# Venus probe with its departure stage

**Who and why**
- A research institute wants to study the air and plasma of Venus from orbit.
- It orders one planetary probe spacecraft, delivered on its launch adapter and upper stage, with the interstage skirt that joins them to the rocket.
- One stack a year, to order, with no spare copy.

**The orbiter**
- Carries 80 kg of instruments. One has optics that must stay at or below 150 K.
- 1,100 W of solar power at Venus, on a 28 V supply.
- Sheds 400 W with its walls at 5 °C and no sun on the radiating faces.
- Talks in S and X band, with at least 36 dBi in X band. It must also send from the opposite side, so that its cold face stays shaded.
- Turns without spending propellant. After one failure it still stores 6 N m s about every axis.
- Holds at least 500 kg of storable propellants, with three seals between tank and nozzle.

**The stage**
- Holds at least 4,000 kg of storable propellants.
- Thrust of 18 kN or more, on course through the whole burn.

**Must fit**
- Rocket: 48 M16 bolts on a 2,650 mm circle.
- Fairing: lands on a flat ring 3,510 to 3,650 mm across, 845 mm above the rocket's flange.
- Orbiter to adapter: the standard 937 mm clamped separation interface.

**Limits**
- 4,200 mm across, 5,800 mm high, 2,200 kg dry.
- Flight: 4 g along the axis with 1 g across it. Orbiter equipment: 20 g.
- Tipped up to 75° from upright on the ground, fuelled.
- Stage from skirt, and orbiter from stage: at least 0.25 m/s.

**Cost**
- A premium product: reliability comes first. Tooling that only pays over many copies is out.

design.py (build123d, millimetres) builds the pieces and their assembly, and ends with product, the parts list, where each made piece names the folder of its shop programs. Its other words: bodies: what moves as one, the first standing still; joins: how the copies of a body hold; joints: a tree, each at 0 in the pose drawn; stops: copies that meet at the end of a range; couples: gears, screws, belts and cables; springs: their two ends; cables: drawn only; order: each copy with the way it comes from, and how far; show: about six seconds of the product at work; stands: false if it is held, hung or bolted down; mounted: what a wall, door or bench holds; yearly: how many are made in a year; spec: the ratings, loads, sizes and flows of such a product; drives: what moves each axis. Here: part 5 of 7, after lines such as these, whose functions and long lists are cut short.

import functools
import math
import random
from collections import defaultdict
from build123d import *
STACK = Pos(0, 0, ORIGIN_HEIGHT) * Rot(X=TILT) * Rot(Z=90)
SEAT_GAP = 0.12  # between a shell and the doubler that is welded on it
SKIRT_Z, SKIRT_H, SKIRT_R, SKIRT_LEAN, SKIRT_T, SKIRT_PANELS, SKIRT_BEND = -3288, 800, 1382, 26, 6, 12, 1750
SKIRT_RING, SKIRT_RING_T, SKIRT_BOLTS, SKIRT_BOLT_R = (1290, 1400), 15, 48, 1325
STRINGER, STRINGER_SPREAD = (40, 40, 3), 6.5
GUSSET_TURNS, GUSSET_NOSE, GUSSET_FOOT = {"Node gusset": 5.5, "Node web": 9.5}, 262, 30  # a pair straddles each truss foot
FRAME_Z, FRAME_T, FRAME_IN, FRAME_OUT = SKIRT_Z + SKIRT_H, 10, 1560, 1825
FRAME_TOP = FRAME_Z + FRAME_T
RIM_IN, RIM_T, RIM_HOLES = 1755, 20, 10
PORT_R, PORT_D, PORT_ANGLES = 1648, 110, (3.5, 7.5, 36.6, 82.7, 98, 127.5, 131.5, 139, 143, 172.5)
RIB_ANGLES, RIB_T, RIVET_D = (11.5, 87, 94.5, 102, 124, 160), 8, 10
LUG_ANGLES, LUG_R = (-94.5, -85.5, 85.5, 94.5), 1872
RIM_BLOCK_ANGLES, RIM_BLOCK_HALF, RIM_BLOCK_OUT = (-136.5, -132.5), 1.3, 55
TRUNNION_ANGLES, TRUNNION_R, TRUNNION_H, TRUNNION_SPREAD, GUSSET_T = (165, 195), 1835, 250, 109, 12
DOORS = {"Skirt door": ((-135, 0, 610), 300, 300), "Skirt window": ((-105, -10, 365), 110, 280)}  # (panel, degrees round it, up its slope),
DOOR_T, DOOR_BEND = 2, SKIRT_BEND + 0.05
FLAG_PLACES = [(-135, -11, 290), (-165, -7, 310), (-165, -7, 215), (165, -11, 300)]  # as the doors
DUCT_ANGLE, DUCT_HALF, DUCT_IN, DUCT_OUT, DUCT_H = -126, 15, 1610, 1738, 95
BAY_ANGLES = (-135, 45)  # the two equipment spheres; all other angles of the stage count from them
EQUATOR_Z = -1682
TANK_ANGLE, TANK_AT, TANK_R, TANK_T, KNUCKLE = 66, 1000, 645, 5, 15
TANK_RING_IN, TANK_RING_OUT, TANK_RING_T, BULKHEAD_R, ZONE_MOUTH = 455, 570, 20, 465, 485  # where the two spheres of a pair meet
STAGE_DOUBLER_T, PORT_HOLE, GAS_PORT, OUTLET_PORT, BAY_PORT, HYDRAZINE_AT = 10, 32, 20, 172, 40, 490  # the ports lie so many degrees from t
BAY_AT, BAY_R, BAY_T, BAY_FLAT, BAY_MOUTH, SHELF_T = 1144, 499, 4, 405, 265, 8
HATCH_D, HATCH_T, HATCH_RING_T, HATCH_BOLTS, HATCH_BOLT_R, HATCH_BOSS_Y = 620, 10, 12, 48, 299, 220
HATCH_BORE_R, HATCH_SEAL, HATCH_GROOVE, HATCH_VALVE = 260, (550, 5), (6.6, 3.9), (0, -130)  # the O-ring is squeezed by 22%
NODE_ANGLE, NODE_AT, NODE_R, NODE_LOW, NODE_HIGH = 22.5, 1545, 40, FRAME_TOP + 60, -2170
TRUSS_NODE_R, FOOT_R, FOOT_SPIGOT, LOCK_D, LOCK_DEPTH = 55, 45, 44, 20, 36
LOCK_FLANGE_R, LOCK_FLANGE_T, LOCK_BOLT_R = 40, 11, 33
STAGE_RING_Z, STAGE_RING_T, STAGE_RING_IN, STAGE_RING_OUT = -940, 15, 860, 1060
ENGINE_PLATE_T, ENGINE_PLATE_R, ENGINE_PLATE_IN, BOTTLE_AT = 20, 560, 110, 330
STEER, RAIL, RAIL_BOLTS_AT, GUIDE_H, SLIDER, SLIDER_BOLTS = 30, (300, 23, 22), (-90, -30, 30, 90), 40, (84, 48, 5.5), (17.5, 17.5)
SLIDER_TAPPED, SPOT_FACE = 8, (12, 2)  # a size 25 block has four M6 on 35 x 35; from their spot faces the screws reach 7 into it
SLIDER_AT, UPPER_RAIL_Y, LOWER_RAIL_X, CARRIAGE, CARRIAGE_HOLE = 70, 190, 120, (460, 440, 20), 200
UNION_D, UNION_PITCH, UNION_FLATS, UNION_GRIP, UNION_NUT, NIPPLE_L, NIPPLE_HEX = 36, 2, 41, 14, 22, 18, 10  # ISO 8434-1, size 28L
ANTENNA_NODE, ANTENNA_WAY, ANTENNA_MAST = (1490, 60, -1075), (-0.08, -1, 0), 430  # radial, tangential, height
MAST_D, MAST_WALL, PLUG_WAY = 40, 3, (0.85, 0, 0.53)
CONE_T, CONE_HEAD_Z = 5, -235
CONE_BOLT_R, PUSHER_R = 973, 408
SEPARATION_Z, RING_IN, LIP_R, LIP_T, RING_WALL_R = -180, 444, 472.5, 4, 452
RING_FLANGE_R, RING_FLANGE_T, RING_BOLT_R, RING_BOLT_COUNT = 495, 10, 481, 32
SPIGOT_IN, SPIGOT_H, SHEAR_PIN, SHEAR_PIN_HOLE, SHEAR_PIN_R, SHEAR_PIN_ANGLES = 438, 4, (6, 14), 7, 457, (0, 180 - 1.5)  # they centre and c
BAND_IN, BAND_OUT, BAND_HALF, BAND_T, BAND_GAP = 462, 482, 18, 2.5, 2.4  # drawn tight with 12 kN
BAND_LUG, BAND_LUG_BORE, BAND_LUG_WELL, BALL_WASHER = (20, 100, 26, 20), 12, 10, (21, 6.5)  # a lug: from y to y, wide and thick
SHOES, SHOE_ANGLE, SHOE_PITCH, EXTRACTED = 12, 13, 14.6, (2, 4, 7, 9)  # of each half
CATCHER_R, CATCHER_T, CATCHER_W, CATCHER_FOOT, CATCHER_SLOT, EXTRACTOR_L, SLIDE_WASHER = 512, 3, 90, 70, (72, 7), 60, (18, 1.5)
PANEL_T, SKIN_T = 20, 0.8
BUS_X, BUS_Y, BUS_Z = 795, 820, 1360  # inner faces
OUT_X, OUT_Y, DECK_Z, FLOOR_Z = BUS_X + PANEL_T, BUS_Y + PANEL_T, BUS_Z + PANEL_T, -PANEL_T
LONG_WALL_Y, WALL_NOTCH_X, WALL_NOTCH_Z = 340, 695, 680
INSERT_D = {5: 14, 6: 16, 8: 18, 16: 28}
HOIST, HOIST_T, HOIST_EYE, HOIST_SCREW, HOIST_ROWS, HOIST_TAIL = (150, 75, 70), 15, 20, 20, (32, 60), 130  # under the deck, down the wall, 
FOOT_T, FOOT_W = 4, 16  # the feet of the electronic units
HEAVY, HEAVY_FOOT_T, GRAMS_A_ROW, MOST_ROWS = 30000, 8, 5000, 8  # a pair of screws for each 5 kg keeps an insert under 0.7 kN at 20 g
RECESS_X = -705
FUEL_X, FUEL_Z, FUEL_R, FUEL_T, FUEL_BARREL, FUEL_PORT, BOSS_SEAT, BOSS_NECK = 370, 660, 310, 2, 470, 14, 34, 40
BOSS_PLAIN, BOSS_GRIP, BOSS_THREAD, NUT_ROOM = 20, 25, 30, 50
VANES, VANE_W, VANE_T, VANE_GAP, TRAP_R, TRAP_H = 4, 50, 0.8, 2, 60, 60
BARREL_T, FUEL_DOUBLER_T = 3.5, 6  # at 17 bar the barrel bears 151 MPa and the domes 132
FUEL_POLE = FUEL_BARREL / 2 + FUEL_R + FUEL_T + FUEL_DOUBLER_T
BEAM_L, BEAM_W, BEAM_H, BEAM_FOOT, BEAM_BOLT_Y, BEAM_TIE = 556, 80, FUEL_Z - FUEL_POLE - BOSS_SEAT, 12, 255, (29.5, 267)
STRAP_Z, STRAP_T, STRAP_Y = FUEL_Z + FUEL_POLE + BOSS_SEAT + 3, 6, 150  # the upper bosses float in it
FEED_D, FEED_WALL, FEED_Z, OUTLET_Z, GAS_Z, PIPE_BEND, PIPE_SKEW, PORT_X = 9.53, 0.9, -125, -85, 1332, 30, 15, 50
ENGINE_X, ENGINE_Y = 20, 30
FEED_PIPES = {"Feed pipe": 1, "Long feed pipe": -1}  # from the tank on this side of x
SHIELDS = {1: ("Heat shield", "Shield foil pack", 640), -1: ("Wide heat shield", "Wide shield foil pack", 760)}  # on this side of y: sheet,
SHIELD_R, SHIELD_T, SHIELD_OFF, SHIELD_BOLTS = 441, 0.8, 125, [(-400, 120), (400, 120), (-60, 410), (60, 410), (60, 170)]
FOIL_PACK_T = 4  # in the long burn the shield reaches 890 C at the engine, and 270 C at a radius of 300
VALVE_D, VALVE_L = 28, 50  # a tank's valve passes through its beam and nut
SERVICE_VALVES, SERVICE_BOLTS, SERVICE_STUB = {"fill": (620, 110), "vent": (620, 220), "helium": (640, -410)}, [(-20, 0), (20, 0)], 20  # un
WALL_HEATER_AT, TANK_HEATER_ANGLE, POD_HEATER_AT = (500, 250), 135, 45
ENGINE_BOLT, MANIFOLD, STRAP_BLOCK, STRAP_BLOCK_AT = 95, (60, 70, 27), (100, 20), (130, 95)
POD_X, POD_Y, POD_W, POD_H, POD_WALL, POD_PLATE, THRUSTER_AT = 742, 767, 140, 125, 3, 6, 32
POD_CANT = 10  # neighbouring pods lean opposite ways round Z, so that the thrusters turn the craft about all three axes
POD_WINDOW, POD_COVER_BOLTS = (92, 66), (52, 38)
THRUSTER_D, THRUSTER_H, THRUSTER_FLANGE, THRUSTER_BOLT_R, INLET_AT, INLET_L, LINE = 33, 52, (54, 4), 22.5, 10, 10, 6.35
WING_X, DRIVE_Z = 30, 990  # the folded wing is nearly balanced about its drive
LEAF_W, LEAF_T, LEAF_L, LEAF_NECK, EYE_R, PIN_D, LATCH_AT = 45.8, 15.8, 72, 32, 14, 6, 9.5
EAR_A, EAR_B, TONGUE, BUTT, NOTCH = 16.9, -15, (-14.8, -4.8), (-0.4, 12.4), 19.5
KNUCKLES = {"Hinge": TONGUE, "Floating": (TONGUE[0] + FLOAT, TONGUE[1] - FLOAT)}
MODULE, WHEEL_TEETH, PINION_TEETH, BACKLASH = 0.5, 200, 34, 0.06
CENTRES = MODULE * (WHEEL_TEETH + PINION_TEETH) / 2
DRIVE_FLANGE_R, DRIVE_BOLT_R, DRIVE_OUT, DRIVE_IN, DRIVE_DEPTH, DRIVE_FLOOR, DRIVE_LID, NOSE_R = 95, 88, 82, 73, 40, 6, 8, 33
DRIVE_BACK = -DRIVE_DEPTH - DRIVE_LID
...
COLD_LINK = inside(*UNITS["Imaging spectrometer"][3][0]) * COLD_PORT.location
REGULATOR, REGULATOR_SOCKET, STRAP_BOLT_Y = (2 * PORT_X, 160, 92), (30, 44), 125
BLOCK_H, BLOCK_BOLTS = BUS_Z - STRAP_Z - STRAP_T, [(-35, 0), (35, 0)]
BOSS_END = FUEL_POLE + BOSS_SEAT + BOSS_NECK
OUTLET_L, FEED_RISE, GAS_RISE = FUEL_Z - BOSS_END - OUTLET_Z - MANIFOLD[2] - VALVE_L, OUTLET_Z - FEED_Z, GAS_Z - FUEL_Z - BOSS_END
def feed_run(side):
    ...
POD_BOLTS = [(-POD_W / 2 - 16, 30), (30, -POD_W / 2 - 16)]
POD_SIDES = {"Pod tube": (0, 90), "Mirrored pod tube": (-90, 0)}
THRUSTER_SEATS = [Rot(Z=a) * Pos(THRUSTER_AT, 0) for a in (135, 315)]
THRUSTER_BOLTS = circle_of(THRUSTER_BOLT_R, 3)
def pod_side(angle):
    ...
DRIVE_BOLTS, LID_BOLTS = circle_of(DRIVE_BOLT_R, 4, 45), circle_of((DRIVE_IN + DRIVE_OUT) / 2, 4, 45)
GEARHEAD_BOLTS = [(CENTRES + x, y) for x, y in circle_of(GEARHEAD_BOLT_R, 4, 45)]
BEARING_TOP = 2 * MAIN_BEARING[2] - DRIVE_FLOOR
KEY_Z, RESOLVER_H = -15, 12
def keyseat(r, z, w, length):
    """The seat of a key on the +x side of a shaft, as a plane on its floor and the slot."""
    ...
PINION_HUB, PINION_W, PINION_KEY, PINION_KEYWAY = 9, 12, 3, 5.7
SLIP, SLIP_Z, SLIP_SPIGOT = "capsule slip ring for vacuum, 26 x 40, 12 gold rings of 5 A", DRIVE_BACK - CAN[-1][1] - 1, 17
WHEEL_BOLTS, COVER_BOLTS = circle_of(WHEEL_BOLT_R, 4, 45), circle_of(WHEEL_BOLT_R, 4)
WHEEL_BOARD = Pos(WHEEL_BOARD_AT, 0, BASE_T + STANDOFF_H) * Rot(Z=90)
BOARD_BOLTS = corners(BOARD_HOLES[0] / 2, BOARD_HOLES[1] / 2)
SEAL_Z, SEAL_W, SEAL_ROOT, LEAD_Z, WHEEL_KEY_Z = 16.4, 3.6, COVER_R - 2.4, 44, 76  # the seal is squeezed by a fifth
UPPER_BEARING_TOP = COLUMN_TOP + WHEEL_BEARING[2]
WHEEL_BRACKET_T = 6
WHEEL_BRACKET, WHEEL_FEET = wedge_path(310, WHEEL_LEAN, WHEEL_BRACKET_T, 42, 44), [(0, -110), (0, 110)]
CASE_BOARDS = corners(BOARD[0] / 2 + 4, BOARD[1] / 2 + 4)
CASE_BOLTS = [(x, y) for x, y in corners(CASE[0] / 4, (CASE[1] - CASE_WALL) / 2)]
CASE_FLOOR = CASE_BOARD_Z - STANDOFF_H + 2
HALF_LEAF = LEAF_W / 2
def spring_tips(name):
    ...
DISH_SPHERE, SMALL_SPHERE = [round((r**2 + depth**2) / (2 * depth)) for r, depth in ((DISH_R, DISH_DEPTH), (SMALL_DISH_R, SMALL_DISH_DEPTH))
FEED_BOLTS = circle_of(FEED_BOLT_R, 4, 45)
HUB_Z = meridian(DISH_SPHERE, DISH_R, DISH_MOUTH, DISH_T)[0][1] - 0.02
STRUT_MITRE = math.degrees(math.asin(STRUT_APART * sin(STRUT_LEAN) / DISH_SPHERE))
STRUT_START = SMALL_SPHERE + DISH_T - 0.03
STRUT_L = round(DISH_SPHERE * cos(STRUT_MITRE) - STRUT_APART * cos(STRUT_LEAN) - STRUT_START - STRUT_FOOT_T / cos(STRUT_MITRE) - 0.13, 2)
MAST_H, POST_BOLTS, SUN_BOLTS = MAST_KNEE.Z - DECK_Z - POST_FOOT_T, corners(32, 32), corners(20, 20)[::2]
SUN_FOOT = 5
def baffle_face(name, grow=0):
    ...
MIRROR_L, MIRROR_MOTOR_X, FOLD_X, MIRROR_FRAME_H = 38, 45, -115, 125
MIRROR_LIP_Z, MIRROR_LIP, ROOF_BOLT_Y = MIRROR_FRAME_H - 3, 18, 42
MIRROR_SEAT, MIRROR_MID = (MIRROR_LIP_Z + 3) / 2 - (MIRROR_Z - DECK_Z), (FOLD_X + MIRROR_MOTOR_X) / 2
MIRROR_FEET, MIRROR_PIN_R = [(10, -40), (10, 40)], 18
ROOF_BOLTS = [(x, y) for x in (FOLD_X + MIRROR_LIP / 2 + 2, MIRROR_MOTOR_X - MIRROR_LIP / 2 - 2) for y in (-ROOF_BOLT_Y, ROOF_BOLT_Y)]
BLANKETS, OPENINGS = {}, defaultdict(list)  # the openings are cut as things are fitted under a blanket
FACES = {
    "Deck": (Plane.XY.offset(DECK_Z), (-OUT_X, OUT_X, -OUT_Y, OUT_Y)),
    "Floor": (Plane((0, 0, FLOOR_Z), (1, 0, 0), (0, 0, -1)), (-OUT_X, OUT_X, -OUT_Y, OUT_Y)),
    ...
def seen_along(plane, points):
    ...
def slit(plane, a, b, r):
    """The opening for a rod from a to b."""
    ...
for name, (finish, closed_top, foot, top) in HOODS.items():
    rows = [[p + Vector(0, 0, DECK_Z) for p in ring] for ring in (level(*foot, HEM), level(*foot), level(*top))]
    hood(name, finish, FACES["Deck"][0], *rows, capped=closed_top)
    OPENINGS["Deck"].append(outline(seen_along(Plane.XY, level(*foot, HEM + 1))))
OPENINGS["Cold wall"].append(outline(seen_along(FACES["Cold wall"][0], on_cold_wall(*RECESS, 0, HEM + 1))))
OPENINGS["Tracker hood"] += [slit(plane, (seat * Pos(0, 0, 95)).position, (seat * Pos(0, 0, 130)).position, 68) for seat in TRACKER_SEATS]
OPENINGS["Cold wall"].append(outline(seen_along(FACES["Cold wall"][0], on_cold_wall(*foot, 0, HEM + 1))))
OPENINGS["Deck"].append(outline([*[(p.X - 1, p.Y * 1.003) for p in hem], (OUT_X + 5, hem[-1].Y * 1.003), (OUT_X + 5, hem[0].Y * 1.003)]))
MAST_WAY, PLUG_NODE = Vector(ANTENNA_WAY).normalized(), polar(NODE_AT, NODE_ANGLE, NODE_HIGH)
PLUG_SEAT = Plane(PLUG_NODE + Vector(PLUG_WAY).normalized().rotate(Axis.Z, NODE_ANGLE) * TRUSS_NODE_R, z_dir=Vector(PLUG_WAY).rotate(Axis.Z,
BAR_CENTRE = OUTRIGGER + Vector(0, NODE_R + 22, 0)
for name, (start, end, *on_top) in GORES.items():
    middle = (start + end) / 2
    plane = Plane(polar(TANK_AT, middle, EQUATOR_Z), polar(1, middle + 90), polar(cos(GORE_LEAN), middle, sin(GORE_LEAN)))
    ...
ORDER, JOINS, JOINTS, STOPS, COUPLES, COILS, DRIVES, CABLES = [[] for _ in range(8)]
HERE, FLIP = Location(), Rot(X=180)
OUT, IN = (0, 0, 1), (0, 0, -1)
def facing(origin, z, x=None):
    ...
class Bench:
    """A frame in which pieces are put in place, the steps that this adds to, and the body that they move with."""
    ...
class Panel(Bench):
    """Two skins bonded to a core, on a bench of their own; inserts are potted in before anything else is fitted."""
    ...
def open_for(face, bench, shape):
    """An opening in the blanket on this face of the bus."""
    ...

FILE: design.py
def grown(points, margin):
    return Face(outline(points).outer_wire().offset_2d(margin, Kind.INTERSECTION))


stack = Bench(STACK, ORDER)


# ---------------------------------------------------------------- Interstage and stage


NODE_ANGLES = [NODE_ANGLE + 45 * k for k in range(8)]


def strut(bench, name, move=lambda p: p, **joins):
    _, _, a, _, b, _ = TUBES[name]
    way = (move(b) - move(a)).normalized()
    return bench.put(name, facing(move(a) + way * tube_ends(name)[0], way), travel=30, **joins)


def bowl(centre, opens, r):
    return facing(centre - Vector(opens) * r, opens)

def build_interstage(bench):
    ring, skirt, ribs = bench.put("Skirt ring", Pos(0, 0, SKIRT_Z - SKIRT_RING_T)), {}, defaultdict(list)
    pitch = 360 // SKIRT_PANELS
    for a in range(pitch // 2, 360, pitch):
        skirt[a] = bench.put("Skirt panel", on_skirt(a), polar(1, a, 0.3), weld=[ring, *[skirt[b % 360] for b in (a - pitch, a + pitch) if b % 360 in skirt]])
    for a, panel in skirt.items():
        for side in (-1, 1):
            if abs((a + side * STRINGER_SPREAD) % 45 - NODE_ANGLE) < 2:
                ribs[a // 180 * 180] += [bench.at(on_skirt(a, side * turn)).put(name, Plane.YZ.offset(-GUSSET_T / 2).location, IN, weld=[panel, ring]) for name, turn in GUSSET_TURNS.items()]
            else:
                end = bench.at(on_skirt(a, side * STRINGER_SPREAD, STRINGER_START + STRINGER_L * (side < 0)))
                ribs[a // 180 * 180].append(end.put("Skirt stringer", facing((0, 0, STRINGER_OFF), (0, side, 0), (0, 0, -side)), IN, weld=[panel, ring]))
    halves = [bench.put("Frame half", Pos(0, 0, FRAME_Z) * Rot(Z=start), weld=[panel for a, panel in skirt.items() if 0 < a - start < 180] + ribs[start]) for start in (0, 180)]
    under = lambda angle: halves[int(angle % 360 // 180)]
    rims = [bench.put("Rim quarter", Pos(0, 0, FRAME_TOP) * Rot(Z=a), weld=under(a) if a % 180 else halves) for a in range(0, 360, 90)]
    for a in RIM_BLOCK_ANGLES:
        bench.put("Rim block", Pos(0, 0, FRAME_TOP) * Rot(Z=a), weld=rims[round(a / 90)])
    for turn in (0, 180):
        bench.put("Port cover", [Pos(polar(PORT_R, a + turn, FRAME_TOP)) for a in PORT_ANGLES], weld=under(turn))
        bench.put("Frame rib", [Rot(Z=a + turn) * Pos(0, RIB_T / 2, FRAME_TOP) * Rot(X=90) for a in RIB_ANGLES], OUT, weld=under(turn))
    for a in LUG_ANGLES:
        bench.at(Rot(Z=a)).put("Fairing lug", Pos(LUG_R, 0, FRAME_Z + (FRAME_T - RIM_T) / 2), (1, 0, 0), weld=under(a))
    for a in TRUNNION_ANGLES:
        side = bench.at(Rot(Z=a))
        gussets = side.put("Trunnion gusset", [Pos(0, y, SKIRT_Z) * Rot(X=90) for y in (-TRUNNION_SPREAD, TRUNNION_SPREAD + GUSSET_T)], (1, 0, 0), 200, weld=skirt[a])
        side.put("Trunnion pad", facing((TRUNNION_R, 0, SKIRT_Z + TRUNNION_TOP - TRUNNION_H / 2), (1, 0, 0), (0, 1, 0)), weld=gussets)
    for name, (spot, *_) in DOORS.items():
        door = bench.put(name, on_skirt(*spot) * Pos(0, 0, DOOR_BEND - SKIRT_BEND), weld=skirt[spot[0] % 360])
        for u, v in DOOR_FITTINGS * (name == "Skirt door"):
            bench.put("Door fitting", on_skirt(spot[0], spot[1] + math.degrees(u / SKIRT_BEND), spot[2] + v) * Pos(0, 0, DOOR_BEND + DOOR_T + 0.02 - SKIRT_BEND) * Rot(Z=180 * (v < 0)), weld=door)
    for spot in FLAG_PLACES:
        bench.put("Warning flag", on_skirt(*spot) * Pos(0, 0, 0.02) * Rot(Z=-90), glue=skirt[spot[0] % 360])
    bench.cover("Duct blanket", travel=110, glue=under(DUCT_ANGLE))

    members = {}
    for a in NODE_ANGLES:
        foot = bench.put("Foot node", Pos(polar(NODE_AT, a, NODE_LOW)))
        members[a] = [strut(bench.at(Rot(Z=a)), name, weld=foot) for name in ("Truss post", "Truss diagonal")]
    return {a: bench.at(Rot(Z=a)).put("Truss node", Pos(NODE_AT, 0, NODE_HIGH), (0.3, 0.5, 0.8), weld=[members[a][0], members[(a - 45) % 360][1]]) for a in NODE_ANGLES}


def double(bench, name, centre, toward, *welds):
    way = (toward - centre).normalized()
    return bench.put(name, bowl(centre, -way, DOUBLERS[name][0] + SEAT_GAP), way, weld=list(welds))


def ported_dome(side):
    return facing(Vector(side * (TANKS[0].X + TANK_R), TANKS[0].Y, EQUATOR_Z), (-side, 0, 0), OUT)


def feed_elbow(side):
    """On the fill valve, turned toward the engine."""
    seat = Plane(ported_dome(side) * PORT_SEATS[1].location).offset(PORT_L + FILL_VALVE_L)
    return facing(seat.origin, seat.z_dir, seat.z_dir.cross(Vector(side * TANKS[0].X, TANKS[0].Y)).cross(seat.z_dir))


def hose_seats(side):
    """The two mouths that a tank's hose is screwed to: its elbow's, and the engine's."""
    return Plane(feed_elbow(side) * ELBOW_MOUTH.location), Plane(Pos(0, 0, ENGINE_Z) * engine_inlet(side).location)


def build_tank_pair(bench, brackets):
    """Two spheres that meet on a ring, with a bulkhead between them. Gives each one's ring, zone, end dome and doubler."""
    pair, middle, tanks = bench.aside(), Vector(0, TANKS[0].Y, EQUATOR_Z), {}
    ring = pair.put("Tank ring", facing(middle - Vector(TANK_RING_T / 2, 0, 0), (1, 0, 0)))
    pair.put("Tank dome", bowl(middle + Vector(math.sqrt(TANK_R**2 - BULKHEAD_R**2) - TANK_RING_T / 2 - 0.02, 0, 0), (1, 0, 0), TANK_R), (-1, 0, 0), weld=ring)
    for side, cone in zip((1, -1), brackets):
        centre = middle + Vector(side * TANK_SPAN / 2, 0, 0)
        zone = pair.put("Tank zone", bowl(centre, (side, 0, 0), TANK_R), travel=200, weld=ring)
        shell = pair.put("Ported dome", ported_dome(side), (side, 0, 0), weld=[zone, cone])
        ports = pair.put("Tank port", [ported_dome(side) * seat.location for seat in PORT_SEATS], weld=shell)
        valve = pair.put("Fill valve", ported_dome(side) * PORT_SEATS[1].location * Pos(0, 0, PORT_L), weld=ports[1])
        pair.put("Feed elbow", feed_elbow(side), weld=valve)
        tanks[side] = {"ring": ring, "zone": zone, "dome": shell, "doubler": double(pair, "Tank doubler", centre, centre + Vector(OUT), shell, zone)}
    bench.bring(pair, "tank pair", travel=300)
    return tanks


BAY_POLE = BAY - Vector(SHELF_T / 2 + BAY_OUT, 0, 0)


def build_bay(bench, collars, stubs):
    bay, centre, node = bench.aside(), BAY + Vector(SHELF_T / 2, 0, 0), TUBES["Bay stub"][2]
    back = bay.put("Bay dome", bowl(BAY - Vector(SHELF_T / 2, 0, 0), (1, 0, 0), BAY_R), weld=collars)
    bay.put("Bay connector", facing(BAY_POLE, (-1, 0, 0)), weld=back)
    shelf = bay.put("Bay shelf", facing(BAY - Vector(SHELF_T / 2, 0, 0), (1, 0, 0), (0, 1, 0)), weld=back)
    front = bay.put("Bay front", bowl(centre, (-1, 0, 0), BAY_R), (1, 0, 0), weld=shelf)
    for side, stub in zip((1, -1), stubs):
        double(bay, "Bay doubler", centre, Vector(node.X, side * node.Y, node.Z), front, stub)
    bench.bring(bay, "bay", (0.6, 0, 0.8), 500)
    hatch = bench.at(facing((HATCH_X, 0, EQUATOR_Z), (1, 0, 0), (0, 1, 0)))
    hatch.put("Hatch ring", weld=front)
    return front, hatch, shelf


def close_bay(hatch, shelf, unit):
    seat = hatch.at(Pos(0, 0, BAY_AT + SHELF_T / 2 - HATCH_X))
    seat.put(dowel(*SHEAR_PIN), [Pos(*spot, -SHELF_T) for spot in SHELF_PINS], press=shelf)
    seat.put(unit, travel=480)
    seat.screws(5, 16, SHELF_BOLTS, HEAVY_FOOT_T)
    hatch.put("Hatch seal", Pos(0, 0, HATCH_RING_T - HATCH_GROOVE[1] / 2))
    lid, top = hatch.aside(), HATCH_RING_T + HATCH_T
    lid.put("Purge boss", [Pos(*spot, top) for spot in HATCH_PORTS], weld=lid.put("Hatch cover", Pos(0, 0, HATCH_RING_T)))
    lid.put("Purge valve", [*[Pos(*spot, top + BOSS_TOP) for spot in HATCH_PORTS], Pos(*HATCH_VALVE, top)])
    hatch.bring(lid, "hatch cover")
    hatch.screws(6, 20, HATCH_HOLES, top)


def hang_slide(bench, rails, way, body):
    """Two rails with their blocks, which hang from the bench's z = 0."""
    for rail in rails:
        blocks = [bench.at(rail * Pos(side * SLIDER_AT, 0), body).copy("Engine block") for side in (-1, 1)]
        bench.step([bench.at(rail).copy("Engine rail"), *blocks], bench.way(way), 60)


def fit_actuator(bench, jack, name, body):
    """Its rod is screwed into what it moves."""
    seat = bench.at(jack)
    parts = seat.pair("Engine actuator", "Actuator rod", body, (1, 0, 0), 30, JACK_PLANE.location)
    seat.joint(name, bench.body, body, "slide", (1, 0, 0), range=[-STEER, STEER])
    STOPS.extend({"joint": name, "at": end, "between": parts[::-1]} for end in (-STEER, STEER))
    DRIVES.append({"joint": name, "by": parts, "rated": 3000, "peak": 5000, "speed": 40, "brake": True})


def build_engine(deck):
    """The bench's z = 0 is the engine plate's underside."""
    mount = deck.aside("engine carriage")
    under = mount.at(Pos(0, 0, -GUIDE_H - CARRIAGE[2]))
    under.put("Engine carriage")
    hang_slide(mount.at(body="bus"), UPPER_RAILS, OUT, "engine carriage")
    under.screws(6, 25, spots_on(UPPER_RAILS, ON_SLIDERS), SPOT_FACE[1], FLIP)
    hang_slide(under, LOWER_RAILS, IN, "stage engine")
    engine = under.at(Pos(0, 0, -GUIDE_H), "stage engine")
    engine.put("Stage engine", way=IN, travel=200)
    for side in (-1, 1):  # they come in from the side, over the nozzle
        engine.screws(6, 25, [spot for spot in spots_on(LOWER_RAILS, ON_SLIDERS) if side * spot[0] > 0], SPOT_FACE[1] - ENGINE_FLANGE[2], FLIP)
        engine.swing_in(engine.steps.pop()["put"], (0, 0, -40), (450 * side, 0, 0))
    fit_actuator(under, LOWER_JACK, "engine y", "stage engine")
    under.screws(6, 30, LOWER_BOLTS, CARRIAGE[2])
    fit_actuator(mount.at(body="bus"), UPPER_JACK, "engine x", "engine carriage")
    deck.bring(mount, "engine", IN, 950)
    deck.screws(6, 30, UPPER_BOLTS, ENGINE_PLATE_T)


def fit_hose(bench, side):
    """It comes up through the skirt, and is screwed on with the engine in the middle of its travel."""
    elbow, inlet = hose_seats(side)
    bench.at(body="stage engine").put("Feed hose end", inlet.location, travel=1600)
    bench.swing_in(bench.at(elbow.location).copy("Feed hose end"), elbow.z_dir * 2 * UNION_GRIP, (0, 0, -900))


def build_stage(bench, nodes):
    sides = [bench.at(Rot(Z=a)) for a in BAY_ANGLES]
    flips = {side: lambda p, side=side: Vector(p.X, side * p.Y, p.Z) for side in (1, -1)}
    node = lambda k, turn: nodes[(BAY_ANGLES[k] + turn) % 360]
    stubs, cones = {}, {}
    for k, side in ((k, side) for k in (0, 1) for side in flips):
        stubs[k, side] = strut(sides[k], "Bay stub", flips[side], weld=node(k, side * NODE_ANGLE))
        way = flips[side]((TANKS[0] - TANK_NODE).normalized())
        cones[k, side] = sides[k].put("Tank bracket", facing(flips[side](TANK_NODE) + way * BRACKET_INNER, way), weld=node(k, side * 3 * NODE_ANGLE))
    pairs = [build_tank_pair(sides[k], [cones[k, 1], cones[1 - k, -1]]) for k in (0, 1)]
    tanks = [tank for pair in pairs for tank in pair.values()]
    bays, carriers = [], []
    for k in (0, 1):
        collars = [strut(sides[k], "Sphere collar", flips[side], weld=tank["dome"]) for side, tank in ((1, pairs[k][1]), (-1, pairs[1 - k][-1]))]
        bays.append(build_bay(sides[k], collars, [stubs[k, side] for side in flips]))
        for side, flip in flips.items():
            way = flip(ROD_WAY.normalized())
            carriers.append(sides[k].put("Ring rod", facing(flip(ROD_FOOT) + way * ROD_START, way, way.cross(way.cross(Vector(OUT)))), weld=node(k, side * NODE_ANGLE)))
            carriers.append(sides[k].put("Pedestal", Pos(side * TANKS[0].X, TANKS[0].Y, PEDESTAL_Z), weld=pairs[k][side]["doubler"]))
    deck = sides[0].at(Pos(0, 0, EQUATOR_Z - ENGINE_PLATE_T / 2))
    deck.put("Engine plate", travel=700, weld=[tank["dome"] for tank in tanks])
    ring = bench.put("Stage ring", Pos(0, 0, STAGE_RING_Z - STAGE_RING_T), weld=carriers)

    antenna_nodes = []
    for k, side in enumerate(sides):
        arms, down = [], STAY_WAY.normalized()
        for way, tank in pairs[k].items():
            flip = lambda p: Vector(way * p.X, p.Y, p.Z)
            arms.append(strut(side, "Outrigger strut", flip, weld=double(side, "Outrigger doubler", flip(TANKS[0]), OUTRIGGER, tank["zone"])))
        arms.append(side.put("Outrigger stay", facing(OUTRIGGER + down * STAY_START, down, down.cross(STAY_SEAT.cross(down))), STAY_SEAT, weld=tank["ring"]))
        ball = side.put("Ball node", Pos(OUTRIGGER), (0, 0.6, 0.8), weld=arms)
        side.put("Stage thruster block", facing(BAR_CENTRE, (1, 0, 0), (0, 1, 0)), (0, 1, 0), weld=ball)
        footing = double(side, "Bay doubler", TUBES["Antenna strut"][2], Vector(ANTENNA_NODE), bays[k][0])
        antenna_nodes.append(side.put("Ball node", Pos(*ANTENNA_NODE), Vector(ANTENNA_NODE) - BAY, weld=strut(side, "Antenna strut", weld=footing)))
    for k, side in enumerate(sides):
        arm = side.at(facing(Vector(ANTENNA_NODE) + MAST_WAY * (math.sqrt(NODE_R**2 - (MAST_D / 2 - MAST_WALL) ** 2) + 0.02), MAST_WAY))
        mast = arm.put("Antenna mast", travel=400, weld=antenna_nodes[k])
        arm.put("Stage antenna", Pos(0, 0, ANTENNA_MAST), travel=60, glue=mast)
        side.put("Stage plug", PLUG_SEAT.location, travel=90, weld=node(k, NODE_ANGLE))
    build_engine(deck)
    for side in (-1, 1):  # past the nozzle
        deck.swing_in(deck.at(Pos(side * HYDRAZINE_AT, 0) * FLIP).copy("Hydrazine tank"), (0, 0, -400), (120 * side, 0, 0), (0, 0, -1250))
    for k, side in cones:
        fit_hose(sides[k], side)
    deck.put("Stage bottle", [Pos(*p, ENGINE_PLATE_T) for p in circle_of(BOTTLE_AT, 2)], travel=750)
    for (_, hatch, shelf), unit in zip(bays, STAGE_UNITS):
        close_bay(hatch, shelf, unit)
    for lock in (bench.at(Rot(Z=a) * Pos(NODE_AT, 0, FRAME_Z)) for a in NODE_ANGLES):
        lock.swing_in(lock.copy("Stage lock"), (0, 0, -LOCK_DEPTH - 4), (-400, 0, 0), (0, 0, -900))
        lock.screws(6, 20, LOCK_BOLTS, -LOCK_FLANGE_T, FLIP)
        lock.swing_in(lock.steps.pop()["put"], (0, 0, -170), (-400, 0, 0), (0, 0, -800))
    gores = [side.tie_on(name, glue=ring) for side in sides for name in ("Trailing gore", "Hatch gore", "Leading gore")]
    JOINS.extend([a, b, "sew"] for a, b in zip(gores, gores[1:] + gores[:1]))


def build_adapter(bench):
    adapter = bench.aside()
    cone = adapter.put("Adapter cone", CONE_PLACE)
    head = adapter.put("Head ring", Pos(0, 0, SEPARATION_Z) * FLIP, OUT, weld=cone)
    adapter.put(dowel(*SHEAR_PIN), [Pos(*spot, SEPARATION_Z - SHEAR_PIN[1] / 2) for spot in SHEAR_PINS], press=head)
    adapter.put("Separation pusher", [Pos(*p, CONE_HEAD_Z + CONE_T) for p in circle_of(PUSHER_R, 4, 45)], travel=80)
    adapter.nuts(8, [Pos(*p, CONE_HEAD_Z) * FLIP for p in circle_of(PUSHER_R, 4, 45)])
    adapter.put("Cable tag", CLIPS, travel=10, press=cone)
    adapter.put(grommet(CONE_GROMMET, CONE_T), CONE_HOLE, travel=10, press=cone)
    bench.bring(adapter, "adapter", travel=200)
    bench.put("Cone bracket", CONE_BRACKETS, OUT)
    for place in CONE_BRACKETS:
        bench.at(place * leg_plane(CONE_BRACKET, 0).location).screws(6, 20, BRACKET_SCREWS, 0)
    bench.screws(12, 30, cone_bolts(), CONE_BRACKET_Z)


def build_band(stack):
    """When its two bolts part, eight springs draw the straps 27 mm out against the catchers, and their ends 21; the shoes need 11 to clear the lips."""
    bench, radial = stack.at(Pos(0, 0, SEPARATION_Z)), lambda a, r: Rot(Z=a) * facing((r, 0, 0), (1, 0, 0))
    for a in (0, 180):
        half = bench.at(Rot(Z=a)).aside()
        band = half.put("Band half", Rot(Z=BAND_GAP))
        for turn in (0, 180):
            half.at(Rot(Y=turn)).put("Band lug", Pos(0, 0, -BAND_LUG[3] / 2), (1, 0, 0), weld=band)
        for k, angle in enumerate(SHOE_ANGLES):
            half.put("Band shoe", Rot(Z=angle - SHOE_ANGLE / 2), OUT)
            if k not in EXTRACTED:
                half.at(radial(angle, STRAP_R)).screws(5, 8, [(0, 0)], 0)
        bench.at(Rot(Z=a)).bring(half, "band half", (0, 1, 0), 500)
    for a in (0, 180):
        joint, seats = bench.at(Rot(Z=a)), [facing((BAND_BOLT_X, side * BAND_LUG[1], 0), (0, side, 0), OUT) for side in (1, -1)]
        joint.put("Spherical washer", seats, travel=10)
        joint.put("Separation bolt", seats[0] * Pos(0, 0, BALL_WASHER[1]), travel=BAND_BOLT_L + 10)
        joint.nuts(10, seats[1] * Pos(0, 0, BALL_WASHER[1]))
    for place in CATCHERS:
        stack.at(place).put("Band catcher", way=(1, 0, 0))
        stack.at(place * leg_plane(CATCHER, 1).location).screws(5, 10, CATCHER_SCREWS, 0)
    angles = [half + SHOE_ANGLES[k] for half in (0, 180) for k in EXTRACTED]
    bench.put("Slide washer", [radial(a, CATCHER_R + CATCHER_T) for a in angles], travel=10)
    bench.put("Extractor spring", [radial(a, CATCHER_R + CATCHER_T + SLIDE_WASHER[1]) for a in angles])
    bench.put("Extractor rod", [radial(a, STRAP_R) for a in angles], travel=EXTRACTOR_L + 20)


# ---------------------------------------------------------------- Drives and wheels


def build_drive(bench, name, body, **joint):
    """The geared drive, ready to be screwed on by its flange."""
    drive = bench.aside()
    turning = drive.at(body=body)
    drive.put("Drive housing")
    for z in (BEARING_TOP - MAIN_BEARING[2], -DRIVE_FLOOR):
        drive.bearing("Main bearing", z, body, IN, 70)
    drive.put("Bearing retainer", Pos(0, 0, -DRIVE_FLOOR - 2), IN)
    drive.screws(3, 8, circle_of(RETAINER_BOLT_R, 3, 60), -DRIVE_FLOOR - 2, FLIP)
    shaft = turning.put("Drive shaft", travel=120)
    key = turning.at(keyseat(GEAR_SEAT / 2, KEY_Z, 5, 14)[0].location).copy("Drive key")
    drive.swing_in(key, (8, 0, 0), (0, 0, -90))
    wheel = turning.put("Drive wheel", way=IN, travel=90)
    turning.put("Lock nut", Pos(0, 0, GEAR_Z - 7), IN, 70)
    JOINS.append([drive.bearing("Rear bearing", GEAR_Z - 12 - REAR_BEARING[2], body, IN, 60)[1], shaft, "press"])

    back, half_tooth = drive.aside(), Rot(Z=180 / PINION_TEETH)
    lid = back.put("Drive lid")
    motor = back.at(Pos(CENTRES, 0, DRIVE_BACK)).pair("Geared stepper", "Geared stepper output", f"{name} pinion", IN, turn=half_tooth)
    back.screws(3, 16, GEARHEAD_BOLTS, 2 - DRIVE_DEPTH)
    spindle = back.at(Pos(CENTRES, 0, GEAR_Z - 1) * half_tooth, f"{name} pinion")
    pinion = spindle.put("Drive pinion")
    spindle.put("Pinion set screw, thread lock", facing((7.99, 0, -PINION_HUB / 2), (1, 0, 0)), travel=10)
    drive.bring(back, "drive back", IN, 80)
    drive.screws(4, 16, LID_BOLTS, DRIVE_BACK, FLIP)
    stator, rotor = drive.at(Pos(0, 0, DRIVE_BACK)).pair("Resolver stator", "Resolver rotor", body, IN, 60)
    JOINS.extend([[stator, lid, "glue"], [rotor, shaft, "glue"]])
    can = drive.put("Wrap can", Pos(0, 0, DRIVE_BACK - CAN[-1][1]), IN, 60)
    drive.screws(3, 8, circle_of(CAN_BOLT_R, 3, 60), DRIVE_BACK - 1, FLIP)
    brushes, rings = drive.at(Pos(0, 0, SLIP_Z)).pair("Slip ring", "Slip ring rotor", body, IN, 60)
    JOINS.extend([[brushes, can, "glue"], [rings, shaft, "glue"]])
    bench.bring(drive, "drive", IN)

    bench.joint(name, "bus", body, **joint)
    spindle.joint(f"{name} pinion", "bus", f"{name} pinion")
    COUPLES.append({"follows": f"{name} pinion", "drive": name, "ratio": -WHEEL_TEETH / PINION_TEETH, "between": [pinion, wheel]})
    return motor


def board(bench, name, base):
    bench.put("Board spacer", [Pos(*p, -STANDOFF_H) for p in BOARD_BOLTS])
    bench.put("Thermal pad", Pos(0, 0, -STANDOFF_H), glue=base)
    bench.put(name)
    bench.screws(3, 12, BOARD_BOLTS, BOARD_T)

def build_wheel(bench, name):
    wheel = bench.aside()
    base = wheel.put("Wheel base")
    wheel.put("Wheel seal", Pos(0, 0, SEAL_Z))
    wheel.put("Socket", Pos(-WHEEL_SOCKET_AT, 0, -BASE_PILOT_H) * FLIP)
    wheel.put("Wheel vent", Pos(*WHEEL_VENT, -BASE_PILOT_H) * FLIP)
    board(wheel.at(WHEEL_BOARD), "Wheel board", base)
    unit = wheel.aside()
    column = unit.put("Wheel column")
    low_outer, low_inner = unit.bearing("Wheel bearing", LOW_BEARING_Z, name, IN, 20)
    stator = unit.put("Wheel stator", Pos(0, 0, STATOR_Z), glue=column)
    spindle = unit.aside(name)
    shaft = spindle.put("Wheel shaft")
    rotor = spindle.put("Wheel rotor", Pos(0, 0, STATOR_Z), IN, glue=shaft)
    unit.bring(spindle, "wheel spindle")
    # Pressed rings sit on k5 and in M7, and are drawn at their nominal sizes
    JOINS.extend([[low_outer, column, "press"], [low_inner, shaft, "press"], [unit.bearing("Wheel bearing", COLUMN_TOP, name, OUT, 50)[1], shaft, "press"]])
    end = unit.at(Pos(0, 0, LOW_BEARING_Z) * FLIP, name)
    end.put("Shaft end washer", travel=10)
    end.screws(4, 10, [(0, 0)], END_WASHER[1])
    unit.put("Wave spring", Pos(0, 0, UPPER_BEARING_TOP))
    unit.put("Bearing cap", travel=55)
    unit.screws(3, 10, circle_of(CAP_BOLT_R, 3, 60), COLUMN_TOP + 4)
    wheel.bring(unit, "bearing unit")
    wheel.screws(4, 10, circle_of(COLUMN_BOLT_R, 3, 60), BASE_T + 5)
    turning = wheel.at(body=name)
    turning.put("Wheel spacer", Pos(0, 0, UPPER_BEARING_TOP))
    turning.put("Wheel key", keyseat(5, WHEEL_KEY_Z, 3, 10)[0].location, travel=10)
    turning.put("Flywheel", travel=70)
    turning.nuts(8, Pos(0, 0, HUB_TOP))
    wheel.put("Wheel cover", Pos(0, 0, BASE_T + WHEEL_COVER[-1][1]) * FLIP, OUT, 100)
    wheel.screws(4, 6, COVER_BOLTS, BASE_T + COVER_T)
    bench.bring(wheel, "wheel")
    bench.screws(5, 12, WHEEL_BOLTS, BASE_T)
    bench.joint(name, "bus", name)
    DRIVES.append({"joint": name, "by": [stator, rotor], "rated": 0.075, "peak": 0.1, "speed": 24000})


def stand_bracket(bench, panel, name, path, t, spots, nuts=None):
    bench.put_with_nuts(name, leg_plane(path, 2).location, t, 5, nuts) if nuts else bench.put(name)
    panel.fasten(bench, [(x + (path[k][0] + path[k + 1][0]) / 2, y) for k in (0, 4) for x, y in spots], t)


# ---------------------------------------------------------------- Bus

orbiter = stack.aside()
panels = {kind: Panel(orbiter, kind, plane.location) for kind, plane in PANEL_PLANES.items()}
long_walls = {-1: panels["Long wall"], 1: Panel(orbiter, "Long wall", Pos(0, 2 * LONG_WALL_Y, 0) * PANEL_PLANES["Long wall"].location)}
OUTER_SKIN = {kind: panels[kind].skins[kind in ("Deck", "Radio wall", "Dish wall")] for kind in FACES}
WHEEL_FRAMES = [Pos(x, y) * Rot(Z=math.degrees(math.atan2(math.copysign(sin(WHEEL_TURN), y), math.copysign(cos(WHEEL_TURN), x)))) for x, y in corners(WHEEL_X, WHEEL_Y)]
POD_FRAMES = [Pos(x, y, FLOOR_Z) * Rot(Z=180 + 90 * k) for k, (x, y) in enumerate(corners(POD_X, POD_Y))]
WINGS = {"power wing": Pos(WING_X, 0, 0), "radio wing": Pos(WING_X, 0, 0) * Rot(Z=180)}
WING_WALLS = {"power wing": "Power wall", "radio wing": "Radio wall"}
DRIVE_SEAT = facing((0, BUS_Y, DRIVE_Z), (0, 1, 0), (-1, 0, 0))
EDGE_X, EDGE_Y = (-560, -150, 150, 560), (-730, -640, 640, 730)
MID_DECK, MID_FLOOR, MID_Y, MID_X = BUS_Z + PANEL_T / 2, FLOOR_Z / 2, BUS_Y + PANEL_T / 2, BUS_X + PANEL_T / 2


def face(kind):
    return orbiter.at(FACES[kind][0].location)


def screw_down(kind, seams):
    """seams: (the panel whose edge takes them, points of the craft) for the screws through one outer panel."""
    for into, points in seams:
        panels[kind].screw_through(face(kind), seen_along(FACES[kind][0], points), into, FACES[kind][1])


def build_tank(bench):
    tank = bench.aside()
    barrel = tank.put("Fuel barrel", Pos(0, 0, -FUEL_BARREL / 2))
    tank.put("Tank vane", [Rot(Z=45 + 360 / VANES * k) * Plane.XZ.offset(-VANE_T / 2).location for k in range(VANES)], OUT, 2 * FUEL_POLE, weld=barrel)
    bosses = []
    for side in (tank.at(FLIP), tank):
        end, pole = side.aside(), Pos(0, 0, FUEL_BARREL / 2 + FUEL_R) * FLIP
        dome = end.put("Fuel dome", pole, OUT, weld=barrel)
        doubler = end.put("Fuel doubler", Pos(0, 0, FUEL_POLE - FUEL_DOUBLER_T + SEAT_GAP) * FLIP, OUT, weld=dome)
        bosses.append(end.put("Tank boss", Pos(0, 0, FUEL_POLE), weld=doubler))
        if side is not tank:
            end.put("Propellant trap", pole, travel=FUEL_R, weld=dome)
        side.bring(end, "tank end", travel=FUEL_R + 20)
    outlet = tank.put("Outlet pipe", FLIP * Pos(0, 0, BOSS_END), weld=bosses[0])
    valve = tank.put("Tank valve", FLIP * Pos(0, 0, BOSS_END + OUTLET_L), weld=outlet)
    tank.put("Tank heater", Rot(Z=TANK_HEATER_ANGLE), polar(1, TANK_HEATER_ANGLE), glue=barrel)
    bench.bring(tank, "tank", travel=1400)
    bench.put("Lock nut", FLIP * Pos(0, 0, FUEL_POLE + BOSS_SEAT + BOSS_GRIP), travel=150)
    return valve, bosses[1]


def fit_cleats(wall, crossing):
    """A pair, back to back, on a wall that runs along the crossing's x."""
    front, back = [wall.at(crossing * Rot(Z=turn) * facing((0, -PANEL_T / 2, 0), (0, -1, 0), (1, 0, 0))) for turn in (0, 180)]
    for side in (front, back):
        side.put("Ring cleat", facing((CLEAT[0] / 2, 0, 0), (-1, 0, 0), OUT), OUT)
    wall.line(front, CLEAT_SCREWS, 6)
    front.screws(6, 50, CLEAT_SCREWS, CLEAT_T)
    back.nuts(6, [Pos(*spot, CLEAT_T) for spot in CLEAT_SCREWS])


def fit_shield():
    for side, (name, pack, _) in SHIELDS.items():
        half = orbiter.at(Rot(Z=90 - 90 * side) * Pos(0, 0, FLOOR_Z))
        posts = [Pos(*spot) * FLIP for spot in SHIELD_BOLTS]
        for post in posts:
            panels["Floor"].pot("Insert M5", half.at(post), INSERT_D[5])
        half.put("Shield post", posts)
        sheet = half.at(Pos(0, 0, -SHIELD_OFF - SHIELD_T)).aside()
        sheet.put(pack, Pos(0, 0, SHIELD_T), weld=sheet.put(name))
        half.bring(sheet, "heat shield")
        half.swing_in(half.steps.pop()["put"], (0, 0, -2 * FOIL_PACK_T), (0, 480 - side * ENGINE_Y, -140))
        half.screws(5, 8, SHIELD_BOLTS, -SHIELD_OFF - SHIELD_T, FLIP)


# The hoist fittings, each with its wall
HOISTS = [(kind, Pos(x, side * BUS_Y, BUS_Z) * facing((-side * HOIST_EYE, 0, 0), (side, 0, 0), (0, -side, 0))) for kind, side in (("Power wall", 1), ("Radio wall", -1)) for x in EYE_X]


def on_fitting(kind, place, points):
    return seen_along(FACES[kind][0], [(place * Pos(*point)).position for point in points])


ENGINE_SEAT = Pos(ENGINE_X, ENGINE_Y, FLOOR_Z)
ENGINE_HEATER = facing((ENGINE_X, ENGINE_Y - 30, -85), (0, -1, 0), (1, 0, 0))
SERVICE_SPOTS = [*spots_on([HERE, Rot(Z=180)], [SERVICE_VALVES["fill"], SERVICE_VALVES["vent"]]), SERVICE_VALVES["helium"]]


def build_core():
    floor, cross = panels["Floor"], panels["Cross wall"]
    orbiter.bring(floor, "floor")
    for k, place in enumerate(WHEEL_FRAMES):
        stand_bracket(orbiter.at(place), floor, "Wheel bracket", WHEEL_BRACKET, WHEEL_BRACKET_T, WHEEL_FEET)
        build_wheel(orbiter.at(place * leg_plane(WHEEL_BRACKET, 2).location), f"wheel {k + 1}")
    for wall, crossing in zip([long_walls[side] for side in (-1, -1, 1, 1)] + [cross] * 2, CROSSINGS):
        fit_cleats(wall, crossing)
    orbiter.bring(cross, "cross wall")
    vessel = long_walls[-1].at(facing((HELIUM_AT[0], -LONG_WALL_Y - PANEL_T / 2, HELIUM_AT[1]), (0, -1, 0), (1, 0, 0)))
    vessel.put("Helium vessel")
    long_walls[-1].fasten(vessel, feet((2 * HELIUM_R + 10, 150)), FOOT_T)
    for wall in long_walls.values():
        orbiter.bring(wall, "long wall", travel=BUS_Z)
    seams = [(wall, [(x, side * LONG_WALL_Y, 0) for x in EDGE_X]) for side, wall in long_walls.items()] + [(cross, [(0, y, 0) for y in (-640, -240, 240, 640)])]
    screw_down("Floor", seams)

    under, beside = face("Floor"), [spot for spot in CLEAT_BOLTS if spot not in RING_TIES]
    floor.line(under, RING_TIES + beside, 8)
    under.screws(8, 30, beside, 0)
    engine = orbiter.put("Main engine", ENGINE_SEAT, IN, 200)
    floor.fasten(orbiter.at(ENGINE_SEAT * FLIP), corners(ENGINE_BOLT, ENGINE_BOLT), 6, 8, 20)
    bosses = []
    for side in (orbiter.at(Rot(Z=a) * Pos(FUEL_X, 0, 0)) for a in (0, 180)):
        side.put("Tank beam", Rot(Z=90), travel=1400)
        floor.fasten(side, circle_of(BEAM_BOLT_Y, 2, 90), BEAM_FOOT, 8, 25)
        floor.hole(side, disc(NUT_ROOM / 2 + 1))
        bosses.append((side, *build_tank(side.at(Pos(0, 0, FUEL_Z)))))
    top = orbiter.at(Pos(0, 0, STRAP_Z))
    bridge = top.aside()
    bridge.put("Strap block", [Pos(*spot, STRAP_T) for spot in corners(*STRAP_BLOCK_AT)], weld=bridge.put("Tank strap"))
    top.bring(bridge, "tank strap", travel=130)
    for spot in circle_of(STRAP_BOLT_Y, 2, 90):
        cross.pot("Edge insert", top.at(Pos(*spot)))
    top.screws(6, 20, circle_of(STRAP_BOLT_Y, 2, 90), STRAP_T, lock="")
    regulator = top.put("Pressure regulator", Pos(0, 0, STRAP_T), travel=130)
    top.screws(5, 10, feet(REGULATOR), STRAP_T + FOOT_T)
    for (side, low, high), (name, way) in zip(bosses, FEED_PIPES.items()):
        manifold = side.put("Propellant manifold", Pos(0, 0, OUTLET_Z), IN, weld=low)
        latch = side.put("Engine latch valve", facing((-feed_run(way) - VALVE_L, way * ENGINE_Y, FEED_Z), (1, 0, 0)), weld=engine)
        side.swing_in(side.at(Pos(0, 0, OUTLET_Z) * FLIP).copy(name, weld=[manifold, latch]), (0, 0, -90), (300, 0, 0))
        side.put("Line heater", facing((-MANIFOLD[0] / 2, 0, OUTLET_Z + MANIFOLD[2] / 2), (-1, 0, 0), (0, 1, 0)), glue=manifold)
        side.put("Gas pipe", Pos(0, 0, FUEL_Z + BOSS_END), travel=100, weld=[high, regulator])
    orbiter.put("Line heater", ENGINE_HEATER, glue=engine)
    for seat in (orbiter.at(Pos(*spot, FLOOR_Z) * FLIP) for spot in SERVICE_SPOTS):
        floor.hole(seat, disc(7))
        seat.put("Service valve", travel=50)
        floor.fasten(seat, SERVICE_BOLTS, FOOT_T)
        open_for("Floor", seat, pad(60, 30, 6))
    fit_shield()
    orbiter.put("Launch ring", Pos(0, 0, SEPARATION_Z), IN)
    floor.fasten(under, RING_BOLTS, RING_FLANGE_T, 8, 25)
    under.screws(8, 40, RING_TIES, RING_FLANGE_T)
    open_for("Floor", under, disc(RING_FLANGE_R + 6))
    OPENINGS["Floor"] += [Pos(*spot) * disc(10) for spot in beside if math.hypot(*spot) > RING_FLANGE_R]
    deck = panels["Deck"]
    for _, place in HOISTS:
        deck.put("Hoist fitting", place, IN)
        deck.screw_through(deck.at(FACES["Deck"][0].location), on_fitting("Deck", place, [(HOIST_TAIL, 0, z) for z in HOIST_COLUMNS]))
    orbiter.bring(deck, "deck", travel=100)
    screw_down("Deck", [*seams, (None, [(x + u, y, 0) for x, y in corners(*STRAP_BLOCK_AT) for u, _ in BLOCK_BOLTS])])


def build_dish(wall):
    dish = wall.at(facing((DISH_X - DISH_DEPTH, 0, DISH_Z), (1, 0, 0), (0, 1, 0))).aside()
    shell = dish.put("Large dish")
    dish.put("Dish ring", Pos(0, 0, OUT_X - DISH_X + DISH_DEPTH), IN, 100, weld=shell)
    rim = dish.put("Dish rim", Pos(0, 0, DISH_DEPTH), weld=shell)
    dish.put("Dish hub", Pos(0, 0, HUB_Z - HUB_T), IN, weld=shell)
    centre = Vector(0, 0, SUBREFLECTOR_X + SMALL_SPHERE - DISH_X + DISH_DEPTH)
    lines = [Pos(centre) * Rot(Z=a) * Rot(Y=180 - STRUT_LEAN) * Pos(0, 0, STRUT_START) for a in (90, 210, 330)]
    pads = dish.put("Strut foot", [line * Pos(0, 0, STRUT_L) * Rot(Y=STRUT_MITRE) for line in lines], OUT, 170, weld=shell)
    struts = [dish.put("Dish strut", line, OUT, 170, weld=foot) for line, foot in zip(lines, pads)]
    dish.put("Small dish", bowl(centre, OUT, SMALL_SPHERE), weld=struts)
    dish.swing_in(dish.at(Pos(0, 0, HUB_Z)).copy("Dish feed"), (0, 0, 150), (0, -400, 0))
    dish.screws(6, 16, FEED_BOLTS, HUB_Z - HUB_T, FLIP)
    dish.put("Dish cover", Pos(0, 0, DISH_DEPTH + DISH_RIM_T), travel=300, glue=rim)
    wall.bring(dish, "large dish", (1, 0, 0), 120)
    wall.screw_through(wall.at(facing((BUS_X, 0, DISH_Z), (-1, 0, 0), (0, -1, 0))), DISH_BOLTS)
    OPENINGS["Dish wall"].append(slit(FACES["Dish wall"][0], (0, 0, DISH_Z), (0, 0, DECK_Z), DISH_RING_R + 56))


def build_driver_case(bench, wall):
    case = bench.aside()
    base = case.put("Driver case")
    for spot in CASE_BOARDS:
        board(case.at(Pos(*spot, CASE_FLOOR + STANDOFF_H)), "Stepper board", base)
    case.put("Driver lid", Pos(0, 0, CASE[2]))
    case.screws(3, 8, CASE_BOLTS, CASE[2] + 2)
    bench.bring(case, "driver case")
    wall.fasten(bench, feet(CASE), FOOT_T)


BATTERY_HEATERS = [inside(*spot) * facing((0, -UNITS["Battery"][1][1] / 2, UNITS["Battery"][1][2] / 2), (0, -1, 0), (1, 0, 0)) for spot in UNITS["Battery"][3]]


def fit_side_walls():
    """Gives the units on them, by name."""
    walls, units = {1: panels["Power wall"], -1: panels["Radio wall"]}, defaultdict(list)
    for name, (_, size, grams, spots) in UNITS.items():
        for side, x, z in spots:
            units[name].append(walls[side].put(name, inside(side, x, z)))
            walls[side].fasten(walls[side].at(inside(side, x, z)), feet(size, grams), foot_t(grams), length=foot_t(grams) + 12)
    walls[1].put("Thermal strap", COLD_LINK)
    for seat, battery in zip(BATTERY_HEATERS, units["Battery"]):
        walls[1].put("Battery heater", seat, glue=battery)
    for side, wall in walls.items():
        wall.put("Wall heater", [inside(side, end * WALL_HEATER_AT[0], WALL_HEATER_AT[1]) for end in (1, -1)], glue=wall.skins[side > 0])
    build_driver_case(walls[-1].at(inside(-1, *CASE_AT)), walls[-1])
    for name, place in WINGS.items():
        wall = panels[WING_WALLS[name]]
        seat = wall.at(place * DRIVE_SEAT)
        wall.hole(seat, disc(NOSE_R + 0.5))
        motor = build_drive(seat, name, f"{name} root", range=[-180, 180], after={f"{name} root hinge": 90})
        wall.fasten(seat.at(FLIP), DRIVE_BOLTS, DRIVE_FLOOR)
        DRIVES.append({"joint": name, "by": motor, "rated": 16, "peak": 23, "speed": 1.5})
    build_dish(panels["Dish wall"])

    for side, wall in walls.items():
        orbiter.bring(wall, wall.kind.lower(), (0, side, 0), 480)
        rims = [(panels[kind], [(x, 0, z) for x in (-590, -130, 130, 530)]) for kind, z in (("Floor", MID_FLOOR), ("Deck", MID_DECK))]
        screw_down(wall.kind, rims + [(panels["Cross wall"], [(0, 0, z) for z in (300, 740, 1240)])])
    for kind, place in HOISTS:
        panels[kind].screw_through(face(kind), on_fitting(kind, place, [(0, y, z) for y in HOIST_ROWS for z in HOIST_COLUMNS]))
    return units


def close_bus(units):
    """Until now all four side bays are open at their ends, and are plugged up and tested from there. The end walls carry no units."""
    for kind, x in (("Dish wall", 1), ("Cold wall", -1)):
        orbiter.bring(panels[kind], kind.lower(), (x, 0, 0), 120)
        rims = [(panels["Floor"], [(0, y, MID_FLOOR) for y in (-560, -190, 190, 560)]), (panels["Deck"], [(0, y, MID_DECK) for y in EDGE_Y])]
        screw_down(kind, rims + [(wall, [(0, side * LONG_WALL_Y, z) for z in (120, 400)]) for side, wall in long_walls.items()])
        for wall in WING_WALLS.values():
            screw_down(wall, [(panels[kind], [(x * (OUT_X - PANEL_T / 2), 0, z) for z in (180, 640, 1300)])])
    radiator = orbiter.put("Spectrometer radiator", Plane.YZ.offset(RECESS_X).location, (-1, 0, 0), 130, glue=units["Fourier spectrometer"])
    orbiter.cover("Recess liner", travel=130, glue=[radiator, OUTER_SKIN["Cold wall"]])


# ---------------------------------------------------------------- What stands on the bus


def seat_spring(hinge, spring, tongue_body):
    """Between the ears of the fork."""
    coil = hinge.aside()
    coil.put("Spring arbor", Pos(0, 0, TONGUE[1] + 0.1))
    start, end = spring_tips(spring)
    COILS.append({"copy": coil.put(spring), "from": [hinge.body, hinge.point(start)], "to": [tongue_body, hinge.point(end)]})
    hinge.bring(coil, "spring", (1, 0, 0), 50)


def pin_hinge(hinge):
    hinge.put("Hinge pin", Pos(0, 0, HALF_LEAF), travel=50)
    hinge.put("Latch plunger", Pos(-LATCH_AT, 0, EAR_B), IN, 15)


def damp(hinge, fork, tongue, tongue_body, turn=HERE):
    case, arm = hinge.at(Pos(0, 0, HALF_LEAF)).pair("Hinge damper", "Damper arm", tongue_body, turn=turn)
    JOINS.extend([[case, fork, "glue"], [arm, tongue, "glue"]])


def fit_tongue(hinge, kind="Hinge", **joins):
    tongue = hinge.put(f"{kind} tongue", way=(1, 0, 0), travel=60, **joins)
    hinge.put(f"{kind} bush", Pos(0, 0, KNUCKLES[kind][0]), travel=15, press=tongue)
    return tongue


def push_on(bench, name, over):
    lid = bench.aside()
    lid.put(f"{name} foam", way=IN, travel=CAPS[name][0] + 5, glue=lid.put(f"{name} cap"), press=over)
    bench.bring(lid, "cap", travel=CAPS[name][0] + 10)


POD_ENDS = [Pos(0, 0, -POD_PLATE - POD_H) * Rot(Z=90 * (k % 2)) for k in range(4)]
POD_FLOORS = [end * Rot(Y=-POD_CANT) * Pos(0, 0, -POD_PLATE) * Rot(Z=-90 * (k % 2)) for k, end in enumerate(POD_ENDS)]


POD_HEATERS = [Rot(Z=a) * Pos(0, POD_HEATER_AT, POD_PLATE) for a in (135, 315)]


def fit_pods():
    """They go on before any outer wall, so that their lines are welded and leak-tested in the open."""
    for place, end, floor, name in zip(POD_FRAMES, POD_ENDS, POD_FLOORS, 2 * list(POD_SIDES)):
        pod = orbiter.at(place).aside()
        flange = pod.put("Pod flange", Pos(0, 0, -POD_PLATE))
        base = pod.at(floor)
        bottom = base.put("Pod floor", way=IN, weld=pod.put(name, end, IN, weld=flange))
        for seat in POD_HEATERS:
            pod.swing_in(base.at(seat).copy("Line heater", glue=bottom), (-seat.position.X, -seat.position.Y, 30), (0, 0, POD_H))
        thrusters = base.put("Thruster", THRUSTER_SEATS, IN, 100)
        base.screws(3, 10, spots_on(THRUSTER_SEATS, THRUSTER_BOLTS), -THRUSTER_FLANGE[1], FLIP)
        push_on(base.at(Pos(0, 0, -58) * Rot(Z=135) * FLIP), "Thruster", thrusters[0])
        orbiter.at(place).bring(pod, "pod", IN)
        panels["Floor"].fasten(orbiter.at(place * FLIP), [(x, -y) for x, y in POD_BOLTS], POD_PLATE, 8, 20)
        panels["Floor"].pot(grommet(30, PANEL_T), orbiter.at(place * FLIP), 30)
        open_for("Floor", orbiter.at(place), outline(rectangle(-POD_W / 2 - 35, POD_W, -POD_W / 2 - 35, POD_W)))
        for window in (orbiter.at(place * POD_ENDS[0] * pod_side(a).location) for a in (0, 90)):
            window.put("Pod radiator")
            window.screws(3, 6, corners(*POD_COVER_BOLTS), RADIATOR_T)


def stand_post(bench, name):
    """A tube on a foot, on the bench; gives the group, to be finished and screwed down, and the tube."""
    post = bench.aside()
    return post, post.put(name, Pos(0, 0, POST_FOOT_T), weld=post.put("Post foot"))


def screw_post(bench, post):
    bench.bring(post, "post")
    panels["Deck"].fasten(bench, POST_BOLTS, POST_FOOT_T, length=20)


def fit_baffle(bench, name, **joins):
    """The bench's origin is the middle of its mouth. Gives what its cap needs later."""
    return Bench(bench.place, orbiter.steps), name, bench.put(name, Pos(0, 0, -BAFFLE_SIZES[name][2]), travel=100, **joins)


MIRROR_BASE = Pos(*MIRROR_AT, DECK_Z) * Rot(Z=90)
MIRROR_MOTOR = MIRROR_BASE * facing((MIRROR_MOTOR_X + 3, 0, MIRROR_Z - DECK_Z), (-1, 0, 0), (0, 0, 1))


def fit_mirror():
    deck, base, head = panels["Deck"], orbiter.at(MIRROR_BASE), orbiter.aside()
    frame = head.put("Mirror frame", MIRROR_BASE)
    motor = head.at(MIRROR_MOTOR)
    parts = motor.pair("Mirror stepper", "Mirror stepper shaft", "mirror", IN)
    motor.screws(3, 6, corners(13, 13), 3)
    mirror = motor.at(Pos(0, 0, MIRROR_MOTOR_X + 3 - MIRROR_L) * Rot(Z=180), "mirror")
    mirror.swing_in(mirror.copy("Scan mirror"), (0, 0, 16), (-100, 0, 0))
    mirror.put("Mirror set screw, thread lock", facing((-12, 0, 5), (-1, 0, 0)), travel=30)
    fold = head.at(MIRROR_BASE * facing((FOLD_X, 0, MIRROR_Z - DECK_Z), (1, 0, 0), (0, 0, 1)))
    fold.put(dowel(*CLOCK_PIN), Pos(0, -MIRROR_PIN_R, -3), IN, 15, press=frame)
    fold.swing_in(fold.copy("Fold mirror"), (0, 0, MIRROR_LIP + 2), (100, 0, 0))
    fold.screws(5, 12, [(0, 0)], -3, FLIP)
    orbiter.bring(head, "mirror")
    deck.fasten(base, [(x + MIRROR_MID, y) for x, y in MIRROR_FEET], 3)
    deck.hole(base.at(Pos(FOLD_X + MIRROR_L, 0)), disc(22))
    lid = orbiter.aside()
    roof = lid.put("Mirror roof", MIRROR_BASE * Pos(0, 0, MIRROR_FRAME_H))
    baffle = fit_baffle(lid.at(Pos(*MIRROR_AT, DECK_Z + MIRROR_FRAME_H + 3 + BAFFLE_SIZES["Box baffle"][2])), "Box baffle", weld=roof)
    orbiter.bring(lid, "mirror roof")
    base.screws(3, 6, ROOF_BOLTS, MIRROR_FRAME_H + 3)
    motor.joint("mirror", "bus", "mirror", range=[-100, 100])
    DRIVES.append({"joint": "mirror", "by": parts, "rated": 0.12, "peak": 0.18, "speed": 30})
    OPENINGS["Mirror hood"].append(Pos(*MIRROR_AT) * baffle_face("Box baffle", 3))
    return baffle

def fit_posts():
    """The leads are joined to antenna and sensor on the bench, threaded down the posts, and plugged while the bus is still open."""
    top = face("Deck")
    for name, spot, high in (("Antenna post", LGA_AT, LGA_POST_H), ("Sensor post", SUN_POST_AT, SUN_POST_H)):
        post, tube = stand_post(top.at(Pos(*spot)), name)
        post.put("Post cap", Pos(0, 0, high - POST_CAP_T), weld=tube)
        screw_post(top.at(Pos(*spot)), post)
    top.put("Low-gain antenna", Pos(*LGA_AT, LGA_POST_H))
    top.put("Sun sensor", Pos(*SUN_POST_AT, SUN_POST_H))
    top.at(Pos(*SUN_POST_AT, SUN_POST_H)).screws(5, 12, SUN_BOLTS, SUN_FOOT)
